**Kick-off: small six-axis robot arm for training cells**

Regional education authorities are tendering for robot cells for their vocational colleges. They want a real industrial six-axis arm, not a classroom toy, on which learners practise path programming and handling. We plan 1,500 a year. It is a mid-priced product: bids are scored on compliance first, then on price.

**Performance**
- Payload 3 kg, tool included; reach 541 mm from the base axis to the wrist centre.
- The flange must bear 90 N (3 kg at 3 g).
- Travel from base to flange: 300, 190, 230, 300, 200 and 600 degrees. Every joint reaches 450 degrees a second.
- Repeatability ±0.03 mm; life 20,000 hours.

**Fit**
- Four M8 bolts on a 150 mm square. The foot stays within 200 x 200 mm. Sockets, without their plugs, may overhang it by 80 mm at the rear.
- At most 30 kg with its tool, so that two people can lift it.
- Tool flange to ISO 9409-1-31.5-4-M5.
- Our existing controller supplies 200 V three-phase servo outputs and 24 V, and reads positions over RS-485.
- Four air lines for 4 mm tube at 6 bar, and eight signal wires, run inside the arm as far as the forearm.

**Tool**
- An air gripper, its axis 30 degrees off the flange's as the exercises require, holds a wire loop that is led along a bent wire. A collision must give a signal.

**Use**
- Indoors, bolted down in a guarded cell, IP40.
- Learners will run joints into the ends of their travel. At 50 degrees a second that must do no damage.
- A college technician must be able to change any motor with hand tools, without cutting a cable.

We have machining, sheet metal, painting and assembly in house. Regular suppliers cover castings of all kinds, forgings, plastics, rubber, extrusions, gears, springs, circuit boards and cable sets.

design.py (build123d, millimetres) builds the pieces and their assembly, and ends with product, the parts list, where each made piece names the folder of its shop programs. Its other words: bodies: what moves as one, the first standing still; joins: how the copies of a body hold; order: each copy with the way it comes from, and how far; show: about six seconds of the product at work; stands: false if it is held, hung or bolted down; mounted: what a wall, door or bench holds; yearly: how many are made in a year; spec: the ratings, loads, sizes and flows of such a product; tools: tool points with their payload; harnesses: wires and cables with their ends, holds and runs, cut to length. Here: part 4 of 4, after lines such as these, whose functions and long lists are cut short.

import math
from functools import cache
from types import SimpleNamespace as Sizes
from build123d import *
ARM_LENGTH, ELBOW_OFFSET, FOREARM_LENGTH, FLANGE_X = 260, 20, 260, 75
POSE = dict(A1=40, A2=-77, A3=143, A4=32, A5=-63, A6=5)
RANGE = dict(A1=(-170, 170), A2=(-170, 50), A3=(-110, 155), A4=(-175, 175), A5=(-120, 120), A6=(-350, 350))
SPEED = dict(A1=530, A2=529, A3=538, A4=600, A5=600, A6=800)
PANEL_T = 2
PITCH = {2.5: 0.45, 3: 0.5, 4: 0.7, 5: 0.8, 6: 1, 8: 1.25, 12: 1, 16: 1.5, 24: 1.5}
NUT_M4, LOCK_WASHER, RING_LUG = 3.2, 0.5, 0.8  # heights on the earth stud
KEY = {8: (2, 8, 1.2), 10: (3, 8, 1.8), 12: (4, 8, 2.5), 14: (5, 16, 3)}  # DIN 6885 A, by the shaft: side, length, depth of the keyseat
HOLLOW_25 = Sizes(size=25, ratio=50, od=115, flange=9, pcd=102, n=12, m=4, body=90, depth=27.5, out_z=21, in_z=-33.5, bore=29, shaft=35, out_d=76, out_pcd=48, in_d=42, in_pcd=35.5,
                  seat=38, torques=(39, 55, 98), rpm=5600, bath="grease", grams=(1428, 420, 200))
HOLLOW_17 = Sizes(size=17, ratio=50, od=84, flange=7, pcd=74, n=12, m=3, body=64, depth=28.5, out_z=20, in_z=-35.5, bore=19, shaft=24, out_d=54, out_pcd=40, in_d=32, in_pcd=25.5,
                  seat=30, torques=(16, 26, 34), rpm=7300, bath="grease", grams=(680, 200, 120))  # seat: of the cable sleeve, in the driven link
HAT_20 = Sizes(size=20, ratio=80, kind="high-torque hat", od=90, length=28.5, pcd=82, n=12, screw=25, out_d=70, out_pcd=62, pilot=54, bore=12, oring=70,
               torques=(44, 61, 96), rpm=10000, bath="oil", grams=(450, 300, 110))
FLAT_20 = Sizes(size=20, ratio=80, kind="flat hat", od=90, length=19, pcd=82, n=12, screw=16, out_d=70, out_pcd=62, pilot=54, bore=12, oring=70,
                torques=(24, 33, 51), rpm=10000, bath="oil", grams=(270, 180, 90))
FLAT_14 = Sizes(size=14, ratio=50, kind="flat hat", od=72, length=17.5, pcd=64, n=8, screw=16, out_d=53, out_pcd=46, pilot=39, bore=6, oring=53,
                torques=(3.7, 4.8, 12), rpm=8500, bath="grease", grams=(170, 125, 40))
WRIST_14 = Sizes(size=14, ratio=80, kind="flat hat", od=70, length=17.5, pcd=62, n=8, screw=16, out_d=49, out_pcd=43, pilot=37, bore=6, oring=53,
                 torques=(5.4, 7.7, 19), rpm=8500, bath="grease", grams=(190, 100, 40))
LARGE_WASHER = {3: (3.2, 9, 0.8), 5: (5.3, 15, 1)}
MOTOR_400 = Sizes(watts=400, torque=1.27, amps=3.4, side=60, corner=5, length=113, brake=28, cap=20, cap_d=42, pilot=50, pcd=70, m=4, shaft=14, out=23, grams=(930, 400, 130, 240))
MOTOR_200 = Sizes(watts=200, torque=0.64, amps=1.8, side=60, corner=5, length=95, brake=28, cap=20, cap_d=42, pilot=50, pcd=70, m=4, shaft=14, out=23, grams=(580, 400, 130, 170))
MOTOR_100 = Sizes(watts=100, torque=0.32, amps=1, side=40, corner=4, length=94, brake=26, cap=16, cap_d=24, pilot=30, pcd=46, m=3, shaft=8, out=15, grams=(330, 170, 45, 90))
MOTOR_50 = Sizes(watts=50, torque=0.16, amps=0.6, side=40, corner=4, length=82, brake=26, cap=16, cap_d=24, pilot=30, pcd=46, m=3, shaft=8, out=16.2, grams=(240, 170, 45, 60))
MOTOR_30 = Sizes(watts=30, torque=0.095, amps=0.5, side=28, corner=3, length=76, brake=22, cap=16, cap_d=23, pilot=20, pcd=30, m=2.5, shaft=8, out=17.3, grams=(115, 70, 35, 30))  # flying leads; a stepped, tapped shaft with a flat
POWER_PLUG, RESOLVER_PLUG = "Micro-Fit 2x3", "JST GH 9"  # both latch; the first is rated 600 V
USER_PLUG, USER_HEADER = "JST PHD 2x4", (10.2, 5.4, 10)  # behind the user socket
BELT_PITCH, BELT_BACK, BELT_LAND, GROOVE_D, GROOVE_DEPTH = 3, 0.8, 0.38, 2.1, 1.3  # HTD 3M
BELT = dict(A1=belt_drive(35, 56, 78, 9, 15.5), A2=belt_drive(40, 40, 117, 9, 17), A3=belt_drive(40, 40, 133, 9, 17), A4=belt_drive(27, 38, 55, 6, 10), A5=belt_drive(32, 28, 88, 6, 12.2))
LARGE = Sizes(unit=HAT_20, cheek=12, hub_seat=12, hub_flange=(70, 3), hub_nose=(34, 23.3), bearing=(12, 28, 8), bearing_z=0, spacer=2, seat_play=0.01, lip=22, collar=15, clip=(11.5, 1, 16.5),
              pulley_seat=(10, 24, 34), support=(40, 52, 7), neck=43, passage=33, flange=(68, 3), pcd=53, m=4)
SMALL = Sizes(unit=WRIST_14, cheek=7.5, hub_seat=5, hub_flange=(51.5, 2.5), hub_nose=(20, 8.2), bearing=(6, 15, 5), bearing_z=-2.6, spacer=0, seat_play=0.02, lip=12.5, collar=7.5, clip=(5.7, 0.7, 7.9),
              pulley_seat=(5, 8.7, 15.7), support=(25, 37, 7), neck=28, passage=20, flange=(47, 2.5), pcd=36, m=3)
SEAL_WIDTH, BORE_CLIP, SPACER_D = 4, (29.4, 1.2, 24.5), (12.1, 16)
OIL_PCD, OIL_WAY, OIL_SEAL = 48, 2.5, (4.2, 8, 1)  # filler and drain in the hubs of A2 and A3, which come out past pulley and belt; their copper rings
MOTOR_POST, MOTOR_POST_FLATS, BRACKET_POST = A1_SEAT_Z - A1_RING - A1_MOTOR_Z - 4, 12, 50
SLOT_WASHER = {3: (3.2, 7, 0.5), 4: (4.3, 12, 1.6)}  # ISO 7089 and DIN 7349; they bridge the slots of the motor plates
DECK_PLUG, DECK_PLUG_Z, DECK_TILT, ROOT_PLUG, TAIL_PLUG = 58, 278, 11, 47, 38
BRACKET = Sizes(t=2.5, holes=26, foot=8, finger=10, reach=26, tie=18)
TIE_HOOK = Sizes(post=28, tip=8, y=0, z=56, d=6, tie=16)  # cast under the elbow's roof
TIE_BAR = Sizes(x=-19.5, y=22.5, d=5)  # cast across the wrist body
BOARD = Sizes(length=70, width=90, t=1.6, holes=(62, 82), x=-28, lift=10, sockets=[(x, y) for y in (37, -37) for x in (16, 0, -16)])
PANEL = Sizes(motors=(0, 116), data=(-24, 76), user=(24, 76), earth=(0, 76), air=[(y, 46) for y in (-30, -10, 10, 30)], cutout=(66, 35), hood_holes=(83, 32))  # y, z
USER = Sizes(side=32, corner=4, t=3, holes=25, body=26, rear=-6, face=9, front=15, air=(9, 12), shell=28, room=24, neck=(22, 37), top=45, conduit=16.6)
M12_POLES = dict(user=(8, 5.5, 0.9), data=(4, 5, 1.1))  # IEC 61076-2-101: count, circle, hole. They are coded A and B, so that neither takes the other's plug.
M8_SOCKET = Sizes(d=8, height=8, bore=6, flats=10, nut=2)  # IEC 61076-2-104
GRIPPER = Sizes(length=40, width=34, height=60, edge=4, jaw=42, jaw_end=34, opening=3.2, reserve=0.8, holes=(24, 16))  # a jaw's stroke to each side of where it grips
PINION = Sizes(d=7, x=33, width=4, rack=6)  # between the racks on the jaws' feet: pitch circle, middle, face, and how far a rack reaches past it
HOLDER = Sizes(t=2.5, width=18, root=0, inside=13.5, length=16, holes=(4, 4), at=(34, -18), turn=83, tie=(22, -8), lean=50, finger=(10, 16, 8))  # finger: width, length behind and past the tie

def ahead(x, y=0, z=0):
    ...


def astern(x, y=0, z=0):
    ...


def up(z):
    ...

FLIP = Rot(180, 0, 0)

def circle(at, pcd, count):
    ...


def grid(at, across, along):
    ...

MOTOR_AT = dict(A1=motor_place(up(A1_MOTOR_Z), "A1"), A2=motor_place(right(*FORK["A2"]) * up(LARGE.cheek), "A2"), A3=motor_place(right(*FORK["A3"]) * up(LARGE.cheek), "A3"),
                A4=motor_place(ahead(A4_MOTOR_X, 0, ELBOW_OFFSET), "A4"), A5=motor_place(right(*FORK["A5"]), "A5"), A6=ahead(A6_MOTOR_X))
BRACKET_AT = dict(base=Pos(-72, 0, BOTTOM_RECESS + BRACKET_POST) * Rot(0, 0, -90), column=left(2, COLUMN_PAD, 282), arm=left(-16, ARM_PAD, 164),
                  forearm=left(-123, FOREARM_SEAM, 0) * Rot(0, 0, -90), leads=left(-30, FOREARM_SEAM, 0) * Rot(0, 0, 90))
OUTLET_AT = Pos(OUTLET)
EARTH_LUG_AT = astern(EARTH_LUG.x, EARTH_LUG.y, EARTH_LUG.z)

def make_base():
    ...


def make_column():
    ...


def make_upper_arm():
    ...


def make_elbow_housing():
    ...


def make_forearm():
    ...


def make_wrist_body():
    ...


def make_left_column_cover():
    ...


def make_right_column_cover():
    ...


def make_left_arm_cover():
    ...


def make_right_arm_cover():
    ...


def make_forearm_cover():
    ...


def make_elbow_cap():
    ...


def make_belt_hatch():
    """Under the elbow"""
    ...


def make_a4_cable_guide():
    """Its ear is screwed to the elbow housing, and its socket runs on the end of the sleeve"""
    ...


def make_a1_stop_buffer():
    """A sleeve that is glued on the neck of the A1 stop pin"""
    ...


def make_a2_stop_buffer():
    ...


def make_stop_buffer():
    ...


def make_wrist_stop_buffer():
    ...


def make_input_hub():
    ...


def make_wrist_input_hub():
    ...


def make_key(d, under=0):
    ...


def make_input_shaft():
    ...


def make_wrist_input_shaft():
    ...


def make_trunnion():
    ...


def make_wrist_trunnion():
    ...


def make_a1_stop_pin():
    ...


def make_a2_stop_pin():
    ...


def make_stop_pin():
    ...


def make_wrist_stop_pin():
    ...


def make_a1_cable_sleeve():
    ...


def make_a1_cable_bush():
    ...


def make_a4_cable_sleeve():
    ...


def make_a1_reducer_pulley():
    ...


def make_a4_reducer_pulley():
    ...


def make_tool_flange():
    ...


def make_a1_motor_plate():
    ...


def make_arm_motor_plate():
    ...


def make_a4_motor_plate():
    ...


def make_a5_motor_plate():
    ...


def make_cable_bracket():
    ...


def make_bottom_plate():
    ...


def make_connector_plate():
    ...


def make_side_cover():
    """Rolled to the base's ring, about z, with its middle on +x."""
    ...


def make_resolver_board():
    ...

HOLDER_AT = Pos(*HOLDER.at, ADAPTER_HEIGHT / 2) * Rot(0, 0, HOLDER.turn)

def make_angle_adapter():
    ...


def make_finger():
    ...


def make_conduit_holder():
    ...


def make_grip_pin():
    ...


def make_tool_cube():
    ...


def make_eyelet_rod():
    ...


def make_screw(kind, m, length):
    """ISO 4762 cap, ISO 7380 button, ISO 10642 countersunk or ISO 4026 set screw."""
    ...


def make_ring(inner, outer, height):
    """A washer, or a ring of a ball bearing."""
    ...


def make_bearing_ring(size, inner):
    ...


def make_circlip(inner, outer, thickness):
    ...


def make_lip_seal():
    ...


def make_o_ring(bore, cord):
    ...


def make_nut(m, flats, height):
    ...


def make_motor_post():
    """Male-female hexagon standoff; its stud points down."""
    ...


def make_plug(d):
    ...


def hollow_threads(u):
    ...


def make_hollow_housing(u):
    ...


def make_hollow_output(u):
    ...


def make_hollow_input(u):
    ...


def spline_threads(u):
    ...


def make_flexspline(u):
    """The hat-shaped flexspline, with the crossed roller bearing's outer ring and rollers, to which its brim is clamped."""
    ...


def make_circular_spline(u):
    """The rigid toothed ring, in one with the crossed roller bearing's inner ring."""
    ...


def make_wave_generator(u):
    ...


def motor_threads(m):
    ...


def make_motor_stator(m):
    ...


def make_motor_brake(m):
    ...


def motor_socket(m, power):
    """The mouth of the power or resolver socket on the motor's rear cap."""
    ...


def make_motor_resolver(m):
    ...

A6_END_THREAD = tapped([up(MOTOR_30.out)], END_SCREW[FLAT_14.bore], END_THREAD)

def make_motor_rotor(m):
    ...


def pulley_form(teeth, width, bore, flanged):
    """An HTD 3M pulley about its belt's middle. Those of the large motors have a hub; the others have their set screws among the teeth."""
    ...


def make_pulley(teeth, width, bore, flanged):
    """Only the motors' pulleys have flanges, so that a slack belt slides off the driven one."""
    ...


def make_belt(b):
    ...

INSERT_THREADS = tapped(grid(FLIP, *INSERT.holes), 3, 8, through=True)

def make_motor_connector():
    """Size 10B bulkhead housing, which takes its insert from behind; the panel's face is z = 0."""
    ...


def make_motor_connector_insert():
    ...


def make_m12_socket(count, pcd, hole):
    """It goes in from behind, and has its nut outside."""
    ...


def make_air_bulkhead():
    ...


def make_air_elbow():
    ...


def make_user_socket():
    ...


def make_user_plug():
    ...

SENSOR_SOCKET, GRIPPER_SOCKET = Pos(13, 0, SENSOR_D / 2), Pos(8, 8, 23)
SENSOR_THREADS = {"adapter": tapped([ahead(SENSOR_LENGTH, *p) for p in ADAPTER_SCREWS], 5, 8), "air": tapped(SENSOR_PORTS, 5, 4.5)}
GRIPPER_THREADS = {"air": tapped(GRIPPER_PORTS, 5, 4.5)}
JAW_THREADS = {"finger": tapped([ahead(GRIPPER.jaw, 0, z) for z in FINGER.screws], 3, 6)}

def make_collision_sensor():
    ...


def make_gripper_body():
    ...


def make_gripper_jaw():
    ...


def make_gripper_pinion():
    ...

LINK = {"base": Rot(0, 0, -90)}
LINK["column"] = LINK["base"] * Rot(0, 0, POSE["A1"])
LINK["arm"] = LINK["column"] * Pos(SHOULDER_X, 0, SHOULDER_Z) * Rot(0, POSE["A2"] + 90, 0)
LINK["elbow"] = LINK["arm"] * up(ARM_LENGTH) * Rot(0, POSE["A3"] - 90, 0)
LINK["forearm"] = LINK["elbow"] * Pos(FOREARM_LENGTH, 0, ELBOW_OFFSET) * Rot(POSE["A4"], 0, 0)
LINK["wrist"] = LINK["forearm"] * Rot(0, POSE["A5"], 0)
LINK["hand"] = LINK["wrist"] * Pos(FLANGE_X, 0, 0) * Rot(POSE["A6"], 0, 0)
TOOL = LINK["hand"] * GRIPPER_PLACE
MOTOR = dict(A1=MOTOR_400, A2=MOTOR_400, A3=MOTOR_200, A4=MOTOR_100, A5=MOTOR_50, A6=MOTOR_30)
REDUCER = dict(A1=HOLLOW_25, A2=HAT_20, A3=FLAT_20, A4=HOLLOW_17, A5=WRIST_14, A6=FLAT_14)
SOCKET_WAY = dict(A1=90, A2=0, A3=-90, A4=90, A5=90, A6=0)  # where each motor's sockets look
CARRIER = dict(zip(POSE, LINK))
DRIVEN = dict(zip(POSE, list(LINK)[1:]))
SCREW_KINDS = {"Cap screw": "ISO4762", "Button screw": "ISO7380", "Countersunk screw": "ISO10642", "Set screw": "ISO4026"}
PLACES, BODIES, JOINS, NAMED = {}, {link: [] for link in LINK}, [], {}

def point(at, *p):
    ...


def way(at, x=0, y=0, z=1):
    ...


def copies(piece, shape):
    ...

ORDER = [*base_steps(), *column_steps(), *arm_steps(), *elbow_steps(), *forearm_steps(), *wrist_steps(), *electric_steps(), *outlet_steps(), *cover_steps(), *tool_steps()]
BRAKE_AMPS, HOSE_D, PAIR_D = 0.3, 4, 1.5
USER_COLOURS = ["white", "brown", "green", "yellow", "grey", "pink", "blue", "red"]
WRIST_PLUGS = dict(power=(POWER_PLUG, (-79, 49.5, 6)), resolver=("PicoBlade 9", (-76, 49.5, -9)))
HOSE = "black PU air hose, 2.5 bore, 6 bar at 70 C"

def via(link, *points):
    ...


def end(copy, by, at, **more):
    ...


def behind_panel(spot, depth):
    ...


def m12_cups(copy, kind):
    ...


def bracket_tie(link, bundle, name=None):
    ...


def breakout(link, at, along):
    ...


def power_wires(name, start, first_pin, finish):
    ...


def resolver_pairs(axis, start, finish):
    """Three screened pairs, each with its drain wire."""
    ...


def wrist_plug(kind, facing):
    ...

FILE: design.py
def arm_harness():
    insert, socket, lug = behind_panel(PANEL.motors, 10), LINK["forearm"] * OUTLET_AT * up(USER.rear), LINK["base"] * EARTH_LUG_AT
    contacts = {str(6 * i + j + 1): point(insert, 7 * (i - 3), 4.6 * (j - 2.5)) for i in range(7) for j in range(6)} | {"PE": point(insert, 23.5, 0), "PE2": point(insert, -23.5, 0)}
    ends = {"motors": end("Motor connector insert-1", "spring", insert, pins=contacts), "user": m12_cups("M12 socket-1", "user"),
            "earth": {"on": "Earth lock washer-1", "by": "ring M4", "at": point(behind_panel(PANEL.earth, PANEL_T + NUT_M4 + LOCK_WASHER)), "out": [0, 0, 1], "row": way(LINK["base"], 1, 0, 0)},
            "base earth": {"on": "Earth lock washer-2", "by": "ring M4", "at": point(lug, 0, 0, LOCK_WASHER), "out": [0, 0, 1], "row": way(lug), "after": "Earth lock washer-2"},
            "socket": end("User socket-1", USER_PLUG, socket * FLIP)}
    wires, cables = [["PE", "motors.PE", "earth.1", "1.5 mm2 green-yellow"], ["PE", "motors.PE2", "base earth.1", "1.5 mm2 green-yellow"]], []
    wires += [[f"USER{k}", f"user.{k}", f"socket.{k}", f"0.25 mm2 {colour} PTFE flex", 0.5] for k, colour in enumerate(USER_COLOURS, 1)]
    for k, name in enumerate(MOTOR, 1):
        at = LINK[CARRIER[name]] * MOTOR_AT[name] * Rot(0, 0, SOCKET_WAY[name])
        for kind, plug in (("power", POWER_PLUG), ("resolver", RESOLVER_PLUG)):
            ends[f"{name} {kind}"] = wrist_plug(kind, astern) | {"mates": f"Wrist.{kind}"} if name == "A6" else end(NAMED[name, "resolver"], plug, at * motor_socket(MOTOR[name], kind == "power"))
        ends[f"J{k}"] = {"board": "Resolver board-1", "ref": f"J{k}", "keyed": "by the length of its lead, and a numbered sleeve"}
        wires += power_wires(name, "motors", 6 * k - 5, f"{name} power")
        cables += resolver_pairs(k, f"J{k}", f"{name} resolver")
    for k, (spot, seat_) in enumerate(zip(PANEL.air, grid(socket, *USER.air)), 1):
        ends[f"air {k}"] = end(f"Air bulkhead-{k}", "fitting", behind_panel(spot, 17), after=NAMED["panel screw"])
        ends[f"way {k}"] = end("User socket-1", "fitting", seat_ * FLIP)
        cables.append({"kind": HOSE, "d": HOSE_D, "from": f"air {k}", "to": f"way {k}"})
    hook = TIE_HOOK
    holds = {"base": bracket_tie("base", 15), "column": bracket_tie("column", 14.6), "arm": bracket_tie("arm", 16),
             "forearm": bracket_tie("forearm", 6) | {"at": point(LINK["forearm"] * BRACKET_AT["forearm"], BRACKET.finger / 2 + 3, BRACKET.tie, BRACKET.t / 2)},
             "elbow": {"tie": "Elbow housing-1", **breakout("elbow", (hook.tie, hook.y + 9, hook.z - 3), (-1, 0, 0))},
             "left": breakout("base", (-62, 37, 52), (1, 0, 0)), "right": breakout("base", (-62, -37, 52), (1, 0, 0)),
             "fan": breakout("forearm", (-115, 12, 7), (0.3, 0.8, 0.5))}
    runs = [["motors", 125, *via("base", (-84, 0, 112), (-86, 0, 80)), "base"], ["user", 112, *via("base", (-88, 34, 92), (-86, 12, 72)), "base"], ["earth", 48, *via("base", (-112, -12, 98)), "motors"],
            ["base earth", 95, *via("base", (-112, -40, 122), (-100, -24, 128)), "motors"],
            *([f"air {k}", 74 if abs(y) > 20 else 66, "base"] for k, (y, _) in enumerate(PANEL.air, 1)),
            ["base", 75, *via("base", (-84, 20, 64)), "left"], ["base", 75, *via("base", (-84, -20, 64)), "right"],
            *([side, length, f"J{k}"] for k, (side, length) in enumerate(((side, length) for side in ("left", "right") for length in (70, 52, 38)), 1)),
            ["left", 145, *via("base", (10, 56, 42), (42, 50, 22)), "A1 power"], ["left", 150, *via("base", (10, 62, 34), (44, 52, 14)), "A1 resolver"],
            ["base", 345, *via("base", (-14, 0, 78), (0, 0, 120), (0, 0, 200), (6, 20, 224), (6, 56, 230)), "column"],
            ["column", 115, *via("column", (6, 70, 284), (20, 68, 278), (22, 58, 254), (12, 42, 241)), "A2 power"],
            ["column", 120, *via("column", (6, 72, 286), (23, 70, 280), (25, 62, 254), (14, 49, 241)), "A2 resolver"],
            ["column", 280, *via("column", (2, 70, 295), (10, 74, 328), (20, 52, 345)), *via("arm", (0, 34, 2), (-2, 16, 34), (-3, 26, 76), (-3, 37, 101), (-10, 54, 120)), "arm"],
            ["arm", 145, *via("arm", (-20, 64, 166), (-34, 62, 160), (-36, 58, 128), (-46, 42, 108), (-42, 34, 86)), "A3 power"],
            ["arm", 150, *via("arm", (-20, 66, 168), (-37, 64, 162), (-39, 58, 128), (-50, 38, 108), (-42, 33, 82)), "A3 resolver"],
            ["arm", 262, *via("arm", (-16, 65, 185), (-12, 72, 222), (-2, 66, 254)), *via("elbow", (-5, 42, 5), (0, 23, 18), (22, 20, 24), (40, 17, 37), (33, 11, 52)), "elbow"],
            ["elbow", 75, *via("elbow", (-14, 12, 46), (-24, 8, 30)), "A4 power"], ["elbow", 85, *via("elbow", (-16, 14, 48), (-31, 10, 34)), "A4 resolver"],
            ["elbow", 298, *via("elbow", (-24, 2, 52), (-47, -8, 32), (-30, -9, 15), (0, -3, 19), (60, 0, ELBOW_OFFSET), (100, 0, ELBOW_OFFSET)), *via("forearm", (-130, 0, 0)), "fan"],
            *(["fan", length, f"way {k}"] for k, length in enumerate((43, 40, 34, 38), 1)), ["fan", 35, "socket"], ["fan", 43, "forearm"],
            ["forearm", 55, *via("forearm", (-95, 46, 18), (-91, 36, 30)), "A5 power"], ["forearm", 70, *via("forearm", (-94, 52, 18), (-88, 44, 27), (-86, 37, 24)), "A5 resolver"],
            ["forearm", 20, "A6 power"], ["forearm", 38, *via("forearm", (-92, 50, 2)), "A6 resolver"]]
    return {"name": "Arm", "after": "@bottom plate", "ends": ends, "holds": holds, "runs": runs, "wires": wires, "cables": cables}


def tool_harness():
    plug, holder = LINK["forearm"] * OUTLET_AT, LINK["hand"] * HOLDER_AT
    ends = {"plug": end("User plug-1", "solder", plug * up(USER.front), pins={str(k): point(p) for k, p in enumerate(circle(plug * up(USER.front), 5.5, 8), 1)}),
            "gripper": end("Gripper body-1", "M8 4", TOOL * GRIPPER_SOCKET * up(M8_SOCKET.height), exit=way(TOOL, 0, 1, 0), keyed="by the length of its lead"),
            "sensor": end("Collision sensor-1", "M8 4", LINK["hand"] * SENSOR_SOCKET * up(M8_SOCKET.height), exit=way(LINK["hand"], 0, 1, 0), keyed="by the length of its lead")}
    cables = [{"kind": "4x0.1 black PUR robot cable", "d": 2.8, "from": "plug", "to": unit, "cores": [[f"USER{first + k}", str(first + k), str(k), colour, 0.5] for k, colour in enumerate(("brown", "white", "blue", "black"), 1)]}
              for unit, first in (("gripper", 0), ("sensor", 4))]
    for k, (seat_, elbow) in enumerate(zip(grid(plug * up(USER.front), *USER.air), PLACES["Air elbow"]), 1):
        ends[f"way {k}"] = end("User plug-1", "fitting", seat_)
        ends[f"port {k}"] = end(f"Air elbow-{k}", "fitting", elbow * ahead(16, 0, 9))
        cables.append({"kind": HOSE, "d": HOSE_D, "from": f"way {k}", "to": f"port {k}"})
    holds = {"outlet": {"by": "User plug-1", "at": point(plug, 0, 0, (USER.neck[1] + USER.top) / 2), "along": way(plug)},
             "hand": {"tie": "Conduit holder-1", "at": point(holder, HOLDER.inside - 8.2, *HOLDER.tie[::-1]), "along": way(holder * Rot(HOLDER.lean, 0, 0), z=-1)}}
    runs = [["plug", 25, "outlet"], *([f"way {k}", 27.5, "outlet"] for k in range(1, 5)),
            {"via": ["outlet", 570, *via("forearm", (-104, 18, 135), (-88, -2, 225), (-50, -14, 306), (20, -14, 322), (45, -2, 258), (27, 6, 188)), "hand"], "cover": "conduit 12"},
            ["hand", 110, *via("hand", (24, -26, 34), (36, -42, 32), (58, -30, 22)), "port 3"], ["hand", 90, *via("hand", (26, -4, 32), (28, 16, 30), (36, 23, 16)), "port 4"],
            ["hand", 68, *via("hand", (20, -20, 34), (13, -31, 30)), "port 1"], ["hand", 100, *via("hand", (24, -10, 32), (24, 12, 36), (16, 32, 32)), "port 2"],
            ["hand", 95, *via("hand", (24, -4, 36), (22, 20, 44), (31, 30, 49)), "gripper"], ["hand", 80, "sensor"]]
    return {"name": "Tool", "after": "Air elbow-4", "ends": ends, "holds": holds, "runs": runs, "cables": cables}


def wrist_harness():
    ends = {kind: wrist_plug(kind, ahead) | {"mates": f"Arm.A6 {kind}"} for kind in WRIST_PLUGS}
    ends["motor"] = end(NAMED["A6", "resolver"], "lead", LINK["wrist"] * MOTOR_AT["A6"] * motor_socket(MOTOR_30, False) * Rot(0, 50, 0), pitch=0.3)
    holds = {"wrist": {"tie": "Wrist body-1", **breakout("wrist", (TIE_BAR.x + 4.4, TIE_BAR.y - 1.8, 0), (0, 0, -1)), "after": NAMED["A6", "rotor"]},
             "forearm": bracket_tie("forearm", 4.3, "leads")}
    runs = [["motor", 54, *via("wrist", (-31, 16.5, 8), (-23, 17, 14)), "wrist", 135, *via("wrist", (0, 19, -17), (15, 20, -4), (6, 27, 5)), *via("forearm", (2, 42, 0), (-14, 52.5, 0)), "forearm"],
            ["forearm", 26, "power"], ["forearm", 30, "resolver"]]
    pairs = resolver_pairs(6, "resolver", "motor")
    for core in (core for pair in pairs for core in pair["cores"]):
        core[2] = str(int(core[2]) + 6)
    return {"name": "Wrist", "after": NAMED["leads", "bracket"], "ends": ends, "holds": holds, "runs": runs, "wires": power_wires("A6", "power", 1, "motor"), "cables": pairs}


def data_harness():
    cores = [("+24V", "brown", 0.1), ("GND", "blue", 0.1), ("RS485_A", "white", 0.02), ("RS485_B", "green", 0.02)]
    return {"name": "Data", "after": "@bottom plate", "ends": {"data": m12_cups("Data socket-1", "data"), "J7": {"board": "Resolver board-1", "ref": "J7"}},
            "runs": [{"via": ["data", 140, *via("base", (-80, -28, 74)), "J7"], "cover": "twisted"}],
            "wires": [[net, f"data.{k}", f"J7.{k}", f"AWG26 {colour} PTFE", amps] for k, (net, colour, amps) in enumerate(cores, 1)]}


HARNESSES = [arm_harness(), wrist_harness(), data_harness(), tool_harness()]


# ---------------------------------------------------------------- the list of pieces
WHITE, WHITE_PLASTIC, DARK = "#efebe0 paint", "#efebe0 plastic", "#38393b paint"
MADE = {
    ("aluminium A356", DARK): ["Base"],
    ("aluminium A356", WHITE): ["Column", "Upper arm", "Elbow housing", "Forearm", "Wrist body"],
    ("PC-ABS", WHITE_PLASTIC): ["Left column cover", "Right column cover", "Left arm cover", "Right arm cover", "Forearm cover", "Elbow cap", "Belt hatch"],
    ("aluminium 7075-T6", "aluminium"): ["A1 reducer pulley", "A4 reducer pulley"],
    ("steel C45", "blackened steel"): ["Input hub", "Wrist input hub", "Trunnion", "Wrist trunnion", "Tool flange", "A1 stop pin"],
    ("steel C45", "ground steel"): ["Input shaft", "Wrist input shaft"],
    ("alloy steel 42CrMo4", "blackened steel"): ["A2 stop pin", "Stop pin", "Wrist stop pin"],
    ("aluminium 7075-T6", "grey anodised aluminium"): ["A1 cable sleeve", "A4 cable sleeve"],
    ("aluminium 6061-T6", "aluminium"): ["A1 motor plate", "Arm motor plate", "A4 motor plate", "A5 motor plate"],
    ("steel DC01", "zinc steel"): ["Bottom plate", "Connector plate"],
    ("structural steel S355", "zinc steel"): ["Cable bracket"],
    ("structural steel S355", DARK): ["Conduit holder"],
    ("steel DC01", DARK): ["Side cover"],
    ("FR4", "green"): ["Resolver board"],
    ("aluminium 6061-T6", "black anodised aluminium"): ["Angle adapter"],
    ("stainless steel 304", "stainless steel"): ["Grip pin", "Eyelet rod"],
    ("aluminium 6061-T6", "anodised aluminium"): ["Finger"],
    ("acetal (POM)", "white plastic"): ["A1 cable bush", "A4 cable guide"],
    ("acetal (POM)", "#f0560f plastic"): ["Tool cube"],
    ("TPU", "black rubber"): ["A1 stop buffer", "A2 stop buffer", "Stop buffer", "Wrist stop buffer"]}


def threads(*features):
    return [{"male": False, "d": f.d, "pitch": PITCH[f.d], "from": point(at), "to": point(at, 0, 0, -f.depth)} for f in features for at in f.places]


def thread(d, start, end, male=True):
    return [{"male": male, "d": d, "pitch": PITCH[d], "from": [0, 0, start], "to": [0, 0, end]}]


def bought(name, material, finish, grams, tapping=None, **more):
    return {"bought": name, "material": material, "finish": finish, "grams": grams, **({"threads": tapping} if tapping else {}), **more}

def list_pieces():
    pieces = {name: {"folder": name.lower().replace(" ", "_"), "material": material, "finish": finish} for (material, finish), names in MADE.items() for name in names}
    for name in PLACES:
        kind, _, size = name.rpartition(" ")
        if kind in SCREW_KINDS:
            pieces[name] = {"bought": f"{SCREW_KINDS[kind]} {size}", "finish": "zinc steel"}
        elif kind == "O-ring":
            pieces[name] = {"bought": f"ORING {size}"}
    for m in (MOTOR_400, MOTOR_200, MOTOR_100, MOTOR_50, MOTOR_30):
        unit = f"AC servo motor 200 V {m.watts} W, {m.torque} N m at {m.amps} A, 7200 rpm at most, {m.side} mm frame, with shaft seal, 24 V holding brake and resolver"
        for part, finish, grams in zip(("stator", "brake", "resolver", "rotor"), ("black paint", "grey steel", "black plastic", "bright steel"), m.grams):
            pieces[f"Motor {m.watts} W {part}"] = bought(unit, "steel", finish, grams, threads(motor_threads(m)) if part == "stator" else None)
    pieces["Motor 30 W rotor"]["threads"] = threads(A6_END_THREAD)
    for name, u in REDUCER.items():
        rating = "{} N m (mean {}, peak {}), ".format(*u.torques) + f"{u.rpm} rpm in {u.bath}"
        if name in ("A1", "A4"):
            seals = " and non-contact labyrinth seals on its input, 0.08 N m of drag" if u is HOLLOW_17 else ""
            unit, taps = f"strain wave reducer, hollow unit {u.size}, {u.ratio} to 1, {rating}, bore {u.bore}, with crossed roller bearing{seals}", hollow_threads(u)
            parts = [("reducer housing", "grey steel", None), ("reducer output", "bright steel", threads(taps["output"])), ("reducer input", "bright steel", threads(taps["input"]))]
        else:
            unit = f"strain wave reducer, {u.kind} unit {u.size}, {u.ratio} to 1, {rating}, with sealed crossed roller bearing"
            rings = "blackened steel" if name == "A6" else "bright steel"
            parts = [("flexspline", rings, None), ("circular spline", rings, threads(spline_threads(u))), ("wave generator", "bright steel", None)]
        pieces |= {f"{name} {part}": bought(unit, "alloy steel", finish, grams, tapping) for (part, finish, tapping), grams in zip(parts, u.grams)}
    for name, b in BELT.items():
        pieces[f"{name} belt"] = bought(f"timing belt HTD 3M, {b.width} wide, endless, {b.teeth * BELT_PITCH} long, {b.teeth} teeth", "rubber", "black rubber", round(b.teeth * b.width / 150), flexible=True)
    for teeth, width, bore, flanged in ((35, 9, 14, True), (40, 9, 14, True), (40, 9, 10, False), (27, 6, 8, True), (32, 6, 8, True), (28, 6, 5, False)):
        pieces[f"Pulley {teeth} teeth bore {bore}"] = bought(f"timing pulley HTD 3M, {teeth} teeth, {width} mm belt, bore {bore}" + ", keyway" * (bore in KEY), "aluminium 6061", "aluminium",
                                                             round(teeth * teeth * width / 400), threads(pulley_form(teeth, width, bore, flanged).thread))
    for side, length, _ in KEY.values():
        pieces[f"Key {side}x{length}"] = bought(f"parallel key DIN6885 A {side} x {side} x {length}, steel C45", "steel", "bright steel", round(side * side * length / 140, 1))
    for m, (bore, d, t) in LARGE_WASHER.items():
        pieces[f"Large washer M{m}"] = bought(f"large washer ISO7093 M{m}, {d} x {t}, zinc steel", "steel", "zinc steel", round((d * d - bore * bore) * t / 162, 1))
    for side, grams in (("inner", (1, 8)), ("outer", (3, 14))):
        pieces |= {f"Bearing 12x28x8 {side} ring": {"bought": "BEARING 6001"},
                   f"Bearing 6x15x5 {side} ring": bought("ball bearing 696-2RS, 6 x 15 x 5", "bearing steel", "ground steel", grams[0]),  # their contact seals keep the grease in the A5 reducer
                   f"Bearing 25x37x7 {side} ring": bought("ball bearing 6805-2RS, 25 x 37 x 7", "bearing steel", "ground steel", grams[1]),
                   f"Bearing 40x52x7 {side} ring": bought("ball bearing 6808-2RS, 40 x 52 x 7", "bearing steel", "ground steel", 16)}
    for name, d in (("Deck plug", DECK_PLUG), ("Forearm plug", ROOT_PLUG), ("Wrist plug", TAIL_PLUG)):
        pieces[name] = bought(f"snap-in hole plug {d}", "LDPE", WHITE_PLASTIC, round(d * d / 1000, 1))
    socket, data = (f"screened M12 receptacle, {code}-coded, rear-mounted in an M16 hole, {M12_POLES[kind][0]} solder cups, 30 V, 2 A" for kind, code in (("user", "A"), ("data", "B")))
    union, gripper = "push-in bulkhead union M12x1, 4 mm tube, 10 bar", "parallel gripper, air cylinder with rack and pinion, 4 mm a jaw, 140 N at 6 bar, with jaw sensor on an M8 socket"
    hybrid = "hybrid connector M24 with square flange and clamp for 16 mm conduit: 4 push-in air ways for 4 mm tube, 10 bar, and 8 contacts, 30 V, 2 A"
    return pieces | {
        "Bore circlip 28": bought("internal circlip DIN 472 28 x 1.2", "spring steel", "blackened steel", 1.8, flexible=True),
        "Bearing spacer": bought("ground spacer ring 12 x 16 x 2", "steel", "ground steel", 1.4),
        "Sealing ring": bought("copper sealing washer DIN 7603 A 4 x 8", "copper", "copper", 0.3),
        "Shaft circlip 12": bought("external circlip DIN 471 12 x 1", "spring steel", "blackened steel", 0.5, flexible=True),
        "Shaft circlip 6": bought("external circlip without lugs SW 6 x 0.7", "spring steel", "blackened steel", 0.1, flexible=True),
        "Lip seal": bought("rotary shaft seal 12 x 22 x 4, nbr", "rubber NBR", "black rubber", 2),
        "Motor post": bought(f"male-female hexagon standoff M4 x {MOTOR_POST:g} + 8, {MOTOR_POST_FLATS} across flats, aluminium with a steel stud", "aluminium", "aluminium", 14,
                             thread(4, 0, -8) + thread(4, MOTOR_POST, MOTOR_POST - 10, False)),
        "Board post": bought(f"hexagon standoff M3 x {BOARD.lift}, brass", "brass", "brass", 2, thread(3, 0, BOARD.lift, False)),
        "Bracket post": bought(f"hexagon standoff M3 x {BRACKET_POST}, brass", "brass", "brass", 9, thread(3, 0, BRACKET_POST, False)),
        "Nut M4": {"bought": "ISO4032 M4"},
        "Slot washer M3": {"bought": "ISO7089 M3"},
        "Slot washer M4": bought("thick washer DIN 7349 4.3, 12 x 1.6, zinc steel", "steel", "zinc steel", 1.2),
        "Earth lock washer": bought("serrated lock washer DIN 6798 A 4.3", "spring steel", "zinc steel", 0.14),
        "Motor connector": bought("heavy-duty bulkhead connector housing 10B, rear fit", "aluminium", "grey paint", 110, threads(INSERT_THREADS)),
        "Motor connector insert": bought("heavy-duty connector insert 10B, 42 push-in poles and two earth terminals, 400 V 10 A", "PC", "grey plastic", 60),
        "M12 socket": bought(socket, "brass", "nickel", 18, thread(16, 5, -PANEL_T)),
        "M12 socket nut": bought(socket, "brass", "nickel", 3, thread(16, 0, 3, False)),
        "Data socket": bought(data, "brass", "nickel", 18, thread(16, 5, -PANEL_T)),
        "Data socket nut": bought(data, "brass", "nickel", 3, thread(16, 0, 3, False)),
        "Air bulkhead": bought(union, "brass", "nickel", 14, thread(12, 0, -13)),
        "Air bulkhead nut": bought(union, "brass", "nickel", 2, thread(12, 0, 4, False)),
        "Air elbow": bought("push-in elbow M5, 4 mm tube, miniature, 10 bar", "brass", "nickel", 7, thread(5, 0, -4)),
        "User socket": bought(hybrid, "PA6", "black plastic", 16, thread(USER.room, USER.face, USER.t)),
        "User plug": bought(hybrid, "PA6", "black plastic", 22, thread(USER.room, USER.t + 0.5, USER.face, False)),
        "Collision sensor": bought("pneumatic collision sensor 50, ISO 9409-1-31.5 flange, switch on an M8 socket", "aluminium", "black paint", 160, threads(*SENSOR_THREADS.values())),
        "Gripper body": bought(gripper, "aluminium", "black paint", 190, threads(*GRIPPER_THREADS.values())),
        "Gripper pinion": bought(gripper, "steel", "bright steel", 1.5),
        "Gripper jaw": bought(gripper, "steel", "bright steel", 25, threads(*JAW_THREADS.values()))}


# ---------------------------------------------------------------- axes and drives
AXIS = dict(A1=(0, 0, 1), A2=(0, 1, 0), A3=(0, 1, 0), A4=(1, 0, 0), A5=(0, 1, 0), A6=(1, 0, 0))
# Lasting and peak torque at each joint: within motor x ratio x 0.7, and within the reducer's mean and peak limits.
# A4's low-drag reducer takes 0.08 of the 0.45 N m (0.81 at the current limit) from motor and belt, which leaves 13 and 25 N m at the joint.
# The controller holds A4's input to a mean 3000 rpm: 25 W of drag, 7 W of brake and 10 W of motor warm elbow and forearm by 23 K.
TORQUE = dict(A1=(39, 98), A2=(61, 96), A3=(24, 51), A4=(7.8, 23), A5=(7.7, 19), A6=(3.4, 10))


def list_motion():
    joints, couples, drives = [], [], []
    for name, u in REDUCER.items():
        carrier, link = CARRIER[name], DRIVEN[name]
        axis, motor_at = way(LINK[link], *AXIS[name]), point(LINK[carrier] * MOTOR_AT[name])
        hinge = lambda body, at: {"name": body, "type": "hinge", "on": carrier, "moves": body, "at": at, "axis": axis}
        joints += [hinge(link, point(LINK[link])) | {"name": name, "range": [a - POSE[name] for a in RANGE[name]]}, hinge(f"{name} rotor", motor_at)]
        if name == "A6":  # the flexspline is held, so the circular spline turns with the motor
            couples.append({"follows": "A6 rotor", "drive": name, "ratio": u.ratio + 1, "between": ["A6 wave generator-1", "A6 circular spline-1"], "unit": True})
        else:
            pair = ("reducer input", "reducer output") if name in ("A1", "A4") else ("wave generator", "flexspline")
            joints.append(hinge(f"{name} input", point(LINK[link])))
            couples += [{"follows": f"{name} input", "drive": name, "ratio": -u.ratio, "between": [f"{name} {part}-1" for part in pair], "unit": True},
                        {"follows": f"{name} rotor", "drive": f"{name} input", "between": [NAMED[name, "rotor pulley"], NAMED[name, "input pulley"]], "belt": f"{name} belt-1"}]
        drives.append({"joint": name, "by": [NAMED[name, "stator"], NAMED[name, "rotor"]], "rated": TORQUE[name][0], "peak": TORQUE[name][1], "speed": SPEED[name], "brake": True})
    for jaw, sign in (("upper jaw", 1), ("lower jaw", -1)):
        joints.append({"name": jaw, "type": "slide", "on": "hand", "moves": jaw, "at": point(TOOL), "axis": way(TOOL, z=sign), "range": [-GRIPPER.reserve, GRIPPER.opening]})
    joints.append({"name": "pinion", "type": "hinge", "on": "hand", "moves": "pinion", "at": point(TOOL, PINION.x, 0, 0), "axis": way(TOOL, 1, 0, 0)})
    feed = math.radians(PINION.d / 2)  # mm a degree; the pinion keeps the jaws centred
    couples += [{"follows": "pinion", "drive": "upper jaw", "ratio": 1 / feed, "between": ["Gripper pinion-1", "Gripper jaw-1"], "unit": True},
                {"follows": "lower jaw", "drive": "pinion", "ratio": feed, "between": ["Gripper jaw-2", "Gripper pinion-1"], "unit": True}]
    drives.append({"joint": "upper jaw", "by": ["Gripper body-1", "Gripper jaw-1"], "rated": 140, "peak": 140, "speed": 100})
    return {"joints": joints, "couples": couples, "drives": drives}


def move(seconds, **angles):
    return {"move": {name: angle - POSE[name] for name, angle in angles.items()}, "seconds": seconds}


if __name__ == "__main__":
    assembly = Compound(children=[
        *copies("Base", make_base()),  # Base
        *copies("Column", make_column()),  # Column
        *copies("Upper arm", make_upper_arm()),  # Upper arm
        *copies("Elbow housing", make_elbow_housing()),  # Elbow housing
        *copies("Forearm", make_forearm()),  # Forearm
        *copies("Wrist body", make_wrist_body()),  # Wrist body
        *copies("Left column cover", make_left_column_cover()),  # Left column cover
        *copies("Right column cover", make_right_column_cover()),  # Right column cover
        *copies("Left arm cover", make_left_arm_cover()),  # Left arm cover
        *copies("Right arm cover", make_right_arm_cover()),  # Right arm cover
        *copies("Forearm cover", make_forearm_cover()),  # Forearm cover
        *copies("Elbow cap", make_elbow_cap()),  # Elbow cap
        *copies("Belt hatch", make_belt_hatch()),  # Belt hatch
        *copies("A4 cable guide", make_a4_cable_guide()),  # A4 cable guide
        *copies("A1 reducer pulley", make_a1_reducer_pulley()),  # A1 reducer pulley
        *copies("A4 reducer pulley", make_a4_reducer_pulley()),  # A4 reducer pulley
        *copies("Input hub", make_input_hub()),  # Input hub
        *copies("Wrist input hub", make_wrist_input_hub()),  # Wrist input hub
        *copies("Trunnion", make_trunnion()),  # Trunnion
        *copies("Wrist trunnion", make_wrist_trunnion()),  # Wrist trunnion
        *copies("Tool flange", make_tool_flange()),  # Tool flange
        *copies("Input shaft", make_input_shaft()),  # Input shaft
        *copies("Wrist input shaft", make_wrist_input_shaft()),  # Wrist input shaft
        *copies("A1 stop pin", make_a1_stop_pin()),  # A1 stop pin
        *copies("A2 stop pin", make_a2_stop_pin()),  # A2 stop pin
        *copies("Stop pin", make_stop_pin()),  # Stop pin
        *copies("Wrist stop pin", make_wrist_stop_pin()),  # Wrist stop pin
        *copies("A1 cable sleeve", make_a1_cable_sleeve()),  # A1 cable sleeve
        *copies("A1 cable bush", make_a1_cable_bush()),  # A1 cable bush
        *copies("A4 cable sleeve", make_a4_cable_sleeve()),  # A4 cable sleeve
        *copies("A1 motor plate", make_a1_motor_plate()),  # A1 motor plate
        *copies("Arm motor plate", make_arm_motor_plate()),  # Arm motor plate
        *copies("A4 motor plate", make_a4_motor_plate()),  # A4 motor plate
        *copies("A5 motor plate", make_a5_motor_plate()),  # A5 motor plate
        *copies("Bottom plate", make_bottom_plate()),  # Bottom plate
        *copies("Connector plate", make_connector_plate()),  # Connector plate
        *copies("Cable bracket", make_cable_bracket()),  # Cable bracket
        *copies("Conduit holder", make_conduit_holder()),  # Conduit holder
        *copies("Side cover", make_side_cover()),  # Side cover
        *copies("Resolver board", make_resolver_board()),  # Resolver board
        *copies("Angle adapter", make_angle_adapter()),  # Angle adapter
        *copies("Finger", make_finger()),  # Finger
        *copies("Grip pin", make_grip_pin()),  # Grip pin
        *copies("Eyelet rod", make_eyelet_rod()),  # Eyelet rod
        *copies("Tool cube", make_tool_cube()),  # Tool cube
        *copies("A1 stop buffer", make_a1_stop_buffer()),  # A1 stop buffer
        *copies("A2 stop buffer", make_a2_stop_buffer()),  # A2 stop buffer
        *copies("Stop buffer", make_stop_buffer()),  # Stop buffer
        *copies("Wrist stop buffer", make_wrist_stop_buffer()),  # Wrist stop buffer
        *copies("A1 belt", make_belt(BELT["A1"])),  # A1 belt
        *copies("A1 reducer housing", make_hollow_housing(HOLLOW_25)),  # A1 reducer housing
        *copies("A1 reducer input", make_hollow_input(HOLLOW_25)),  # A1 reducer input
        *copies("A1 reducer output", make_hollow_output(HOLLOW_25)),  # A1 reducer output
        *copies("A2 belt", make_belt(BELT["A2"])),  # A2 belt
        *copies("A2 circular spline", make_circular_spline(HAT_20)),  # A2 circular spline
        *copies("A2 flexspline", make_flexspline(HAT_20)),  # A2 flexspline
        *copies("A2 wave generator", make_wave_generator(HAT_20)),  # A2 wave generator
        *copies("A3 belt", make_belt(BELT["A3"])),  # A3 belt
        *copies("A3 circular spline", make_circular_spline(FLAT_20)),  # A3 circular spline
        *copies("A3 flexspline", make_flexspline(FLAT_20)),  # A3 flexspline
        *copies("A3 wave generator", make_wave_generator(FLAT_20)),  # A3 wave generator
        *copies("A4 belt", make_belt(BELT["A4"])),  # A4 belt
        *copies("A4 reducer housing", make_hollow_housing(HOLLOW_17)),  # A4 reducer housing
        *copies("A4 reducer input", make_hollow_input(HOLLOW_17)),  # A4 reducer input
        *copies("A4 reducer output", make_hollow_output(HOLLOW_17)),  # A4 reducer output
        *copies("A5 belt", make_belt(BELT["A5"])),  # A5 belt
        *copies("A5 circular spline", make_circular_spline(WRIST_14)),  # A5 circular spline
        *copies("A5 flexspline", make_flexspline(WRIST_14)),  # A5 flexspline
        *copies("A5 wave generator", make_wave_generator(WRIST_14)),  # A5 wave generator
        *copies("A6 circular spline", make_circular_spline(FLAT_14)),  # A6 circular spline
        *copies("A6 flexspline", make_flexspline(FLAT_14)),  # A6 flexspline
        *copies("A6 wave generator", make_wave_generator(FLAT_14)),  # A6 wave generator
        *copies("Air bulkhead", make_air_bulkhead()),  # Air bulkhead
        *copies("Air bulkhead nut", make_nut(12, 14, 4)),  # Air bulkhead nut
        *copies("Air elbow", make_air_elbow()),  # Air elbow
        *copies("Bearing 12x28x8 inner ring", make_bearing_ring(LARGE.bearing, True)),  # Bearing 12x28x8 inner ring
        *copies("Bearing 12x28x8 outer ring", make_bearing_ring(LARGE.bearing, False)),  # Bearing 12x28x8 outer ring
        *copies("Bearing 25x37x7 inner ring", make_bearing_ring(SMALL.support, True)),  # Bearing 25x37x7 inner ring
        *copies("Bearing 25x37x7 outer ring", make_bearing_ring(SMALL.support, False)),  # Bearing 25x37x7 outer ring
        *copies("Bearing 40x52x7 inner ring", make_bearing_ring(LARGE.support, True)),  # Bearing 40x52x7 inner ring
        *copies("Bearing 40x52x7 outer ring", make_bearing_ring(LARGE.support, False)),  # Bearing 40x52x7 outer ring
        *copies("Bearing 6x15x5 inner ring", make_bearing_ring(SMALL.bearing, True)),  # Bearing 6x15x5 inner ring
        *copies("Bearing 6x15x5 outer ring", make_bearing_ring(SMALL.bearing, False)),  # Bearing 6x15x5 outer ring
        *copies("Bearing spacer", make_ring(*SPACER_D, LARGE.spacer)),  # Bearing spacer
        *copies("Board post", make_nut(3, 5.5, BOARD.lift)),  # Board post
        *copies("Bore circlip 28", make_circlip(BORE_CLIP[2], *BORE_CLIP[:2])),  # Bore circlip 28
        *copies("Bracket post", make_nut(3, 5.5, BRACKET_POST)),  # Bracket post
        *copies("Collision sensor", make_collision_sensor()),  # Collision sensor
        *copies("Data socket", make_m12_socket(*M12_POLES["data"])),  # Data socket
        *copies("Data socket nut", make_nut(16, 19, 3)),  # Data socket nut
        *copies("Deck plug", make_plug(DECK_PLUG)),  # Deck plug
        *copies("Earth lock washer", make_ring(4.3, 8, LOCK_WASHER)),  # Earth lock washer
        *copies("Forearm plug", make_plug(ROOT_PLUG)),  # Forearm plug
        *copies("Gripper body", make_gripper_body()),  # Gripper body
        *copies("Gripper jaw", make_gripper_jaw()),  # Gripper jaw
        *copies("Gripper pinion", make_gripper_pinion()),  # Gripper pinion
        *copies("Key 2x8", make_key(8)),  # Key 2x8
        *copies("Key 3x8", make_key(10)),  # Key 3x8
        *copies("Key 4x8", make_key(12)),  # Key 4x8
        *copies("Key 5x16", make_key(14)),  # Key 5x16
        *copies("Large washer M3", make_ring(*LARGE_WASHER[3])),  # Large washer M3
        *copies("Large washer M5", make_ring(*LARGE_WASHER[5])),  # Large washer M5
        *copies("Slot washer M3", make_ring(*SLOT_WASHER[3])),  # Slot washer M3
        *copies("Slot washer M4", make_ring(*SLOT_WASHER[4])),  # Slot washer M4
        *copies("Lip seal", make_lip_seal()),  # Lip seal
        *copies("M12 socket", make_m12_socket(*M12_POLES["user"])),  # M12 socket
        *copies("M12 socket nut", make_nut(16, 19, 3)),  # M12 socket nut
        *copies("Motor 100 W brake", make_motor_brake(MOTOR_100)),  # Motor 100 W brake
        *copies("Motor 100 W resolver", make_motor_resolver(MOTOR_100)),  # Motor 100 W resolver
        *copies("Motor 100 W rotor", make_motor_rotor(MOTOR_100)),  # Motor 100 W rotor
        *copies("Motor 100 W stator", make_motor_stator(MOTOR_100)),  # Motor 100 W stator
        *copies("Motor 200 W brake", make_motor_brake(MOTOR_200)),  # Motor 200 W brake
        *copies("Motor 200 W resolver", make_motor_resolver(MOTOR_200)),  # Motor 200 W resolver
        *copies("Motor 200 W rotor", make_motor_rotor(MOTOR_200)),  # Motor 200 W rotor
        *copies("Motor 200 W stator", make_motor_stator(MOTOR_200)),  # Motor 200 W stator
        *copies("Motor 30 W brake", make_motor_brake(MOTOR_30)),  # Motor 30 W brake
        *copies("Motor 30 W resolver", make_motor_resolver(MOTOR_30)),  # Motor 30 W resolver
        *copies("Motor 30 W rotor", make_motor_rotor(MOTOR_30)),  # Motor 30 W rotor
        *copies("Motor 30 W stator", make_motor_stator(MOTOR_30)),  # Motor 30 W stator
        *copies("Motor 400 W brake", make_motor_brake(MOTOR_400)),  # Motor 400 W brake
        *copies("Motor 400 W resolver", make_motor_resolver(MOTOR_400)),  # Motor 400 W resolver
        *copies("Motor 400 W rotor", make_motor_rotor(MOTOR_400)),  # Motor 400 W rotor
        *copies("Motor 400 W stator", make_motor_stator(MOTOR_400)),  # Motor 400 W stator
        *copies("Motor 50 W brake", make_motor_brake(MOTOR_50)),  # Motor 50 W brake
        *copies("Motor 50 W resolver", make_motor_resolver(MOTOR_50)),  # Motor 50 W resolver
        *copies("Motor 50 W rotor", make_motor_rotor(MOTOR_50)),  # Motor 50 W rotor
        *copies("Motor 50 W stator", make_motor_stator(MOTOR_50)),  # Motor 50 W stator
        *copies("Motor connector", make_motor_connector()),  # Motor connector
        *copies("Motor connector insert", make_motor_connector_insert()),  # Motor connector insert
        *copies("Motor post", make_motor_post()),  # Motor post
        *copies("Nut M4", make_nut(4, 7, NUT_M4)),  # Nut M4
        *copies("O-ring 35.5x1", make_o_ring(35.5, 1)),  # O-ring 35.5x1
        *copies("O-ring 37.5x1", make_o_ring(37.5, 1)),  # O-ring 37.5x1
        *copies("O-ring 52.5x1", make_o_ring(52.5, 1)),  # O-ring 52.5x1
        *copies("O-ring 53x1.5", make_o_ring(53, 1.5)),  # O-ring 53x1.5
        *copies("O-ring 70x1.5", make_o_ring(70, 1.5)),  # O-ring 70x1.5
        *copies("Pulley 27 teeth bore 8", make_pulley(27, 6, 8, flanged=True)),  # Pulley 27 teeth bore 8
        *copies("Pulley 28 teeth bore 5", make_pulley(28, 6, 5, flanged=False)),  # Pulley 28 teeth bore 5
        *copies("Pulley 32 teeth bore 8", make_pulley(32, 6, 8, flanged=True)),  # Pulley 32 teeth bore 8
        *copies("Pulley 35 teeth bore 14", make_pulley(35, 9, 14, flanged=True)),  # Pulley 35 teeth bore 14
        *copies("Pulley 40 teeth bore 10", make_pulley(40, 9, 10, flanged=False)),  # Pulley 40 teeth bore 10
        *copies("Pulley 40 teeth bore 14", make_pulley(40, 9, 14, flanged=True)),  # Pulley 40 teeth bore 14
        *copies("Sealing ring", make_ring(*OIL_SEAL)),  # Sealing ring
        *copies("Shaft circlip 12", make_circlip(LARGE.clip[0], LARGE.clip[2], LARGE.clip[1])),  # Shaft circlip 12
        *copies("Shaft circlip 6", make_circlip(SMALL.clip[0], SMALL.clip[2], SMALL.clip[1])),  # Shaft circlip 6
        *copies("User plug", make_user_plug()),  # User plug
        *copies("User socket", make_user_socket()),  # User socket
        *copies("Wrist plug", make_plug(TAIL_PLUG)),  # Wrist plug
        *copies("Button screw M3x6", make_screw("ISO7380", 3, 6)),  # Button screw M3x6
        *copies("Button screw M3x8", make_screw("ISO7380", 3, 8)),  # Button screw M3x8
        *copies("Button screw M4x10", make_screw("ISO7380", 4, 10)),  # Button screw M4x10
        *copies("Button screw M4x8", make_screw("ISO7380", 4, 8)),  # Button screw M4x8
        *copies("Button screw M5x8", make_screw("ISO7380", 5, 8)),  # Button screw M5x8
        *copies("Cap screw M2.5x8", make_screw("ISO4762", 2.5, 8)),  # Cap screw M2.5x8
        *copies("Cap screw M3x10", make_screw("ISO4762", 3, 10)),  # Cap screw M3x10
        *copies("Cap screw M3x12", make_screw("ISO4762", 3, 12)),  # Cap screw M3x12
        *copies("Cap screw M3x14", make_screw("ISO4762", 3, 14)),  # Cap screw M3x14
        *copies("Cap screw M3x16", make_screw("ISO4762", 3, 16)),  # Cap screw M3x16
        *copies("Cap screw M3x20", make_screw("ISO4762", 3, 20)),  # Cap screw M3x20
        *copies("Cap screw M3x25", make_screw("ISO4762", 3, 25)),  # Cap screw M3x25
        *copies("Cap screw M3x30", make_screw("ISO4762", 3, 30)),  # Cap screw M3x30
        *copies("Cap screw M3x35", make_screw("ISO4762", 3, 35)),  # Cap screw M3x35
        *copies("Cap screw M3x8", make_screw("ISO4762", 3, 8)),  # Cap screw M3x8
        *copies("Cap screw M4x10", make_screw("ISO4762", 4, 10)),  # Cap screw M4x10
        *copies("Cap screw M4x12", make_screw("ISO4762", 4, 12)),  # Cap screw M4x12
        *copies("Cap screw M4x16", make_screw("ISO4762", 4, 16)),  # Cap screw M4x16
        *copies("Cap screw M4x30", make_screw("ISO4762", 4, 30)),  # Cap screw M4x30
        *copies("Cap screw M4x6", make_screw("ISO4762", 4, 6)),  # Cap screw M4x6
        *copies("Cap screw M5x10", make_screw("ISO4762", 5, 10)),  # Cap screw M5x10
        *copies("Cap screw M5x16", make_screw("ISO4762", 5, 16)),  # Cap screw M5x16
        *copies("Countersunk screw M3x12", make_screw("ISO10642", 3, 12)),  # Countersunk screw M3x12
        *copies("Set screw M3x10", make_screw("ISO4026", 3, 10)),  # Set screw M3x10
        *copies("Set screw M3x4", make_screw("ISO4026", 3, 4)),  # Set screw M3x4
        *copies("Set screw M4x10", make_screw("ISO4026", 4, 10)),  # Set screw M4x10
    ])

product = {
    "name": "Six-axis industrial robot arm, 3 kg, 541 mm reach",
    "yearly": 1500,
    "pieces": list_pieces(),
    "bodies": BODIES,
    "joins": JOINS,
    **list_motion(),
    "tools": [{"on": "Tool flange-1", "at": point(LINK["hand"]), "payload_kg": 3}],
    "harnesses": HARNESSES,
    "order": ORDER,
    "show": [move(1.2, A1=25, A2=-62, A3=125, A4=0, A5=-75, A6=45), move(1.3, A1=-20, A2=-95, A3=85, A4=-50, A5=-20, A6=0), move(1.2, A1=-65, A2=-55, A3=75, A4=-115, A5=-50, A6=-45),
             move(1.4, A1=5, A2=-85, A3=110, A4=65, A5=-35, A6=30), move(1, **POSE)],
    "stands": False,  # bolted down behind a guard: its links can crush and shear
    "mounted": ["Base-1"],
    "spec": {"grams": 27200,  # 26.5 kg and an estimated 0.7 kg of tooling
             "ip": 40, "mates": [["Tool flange-1", "PCD 31.5"], ["Base-1", "holes 150"]],
             "loads": [{"on": "Tool flange-1", "newtons": 90, "way": [0, 0, -1], "at": point(LINK["hand"])}],  # 3 kg at 3 g
             "flows": [{"of": "air", "bar": 6, "in": point(inlet, 0, 0, 11), "out": point(port, 0, 0, -3), "bore": 1.5} for inlet, port in zip(PLACES["Air bulkhead"], PLACES["Air elbow"])]},
}
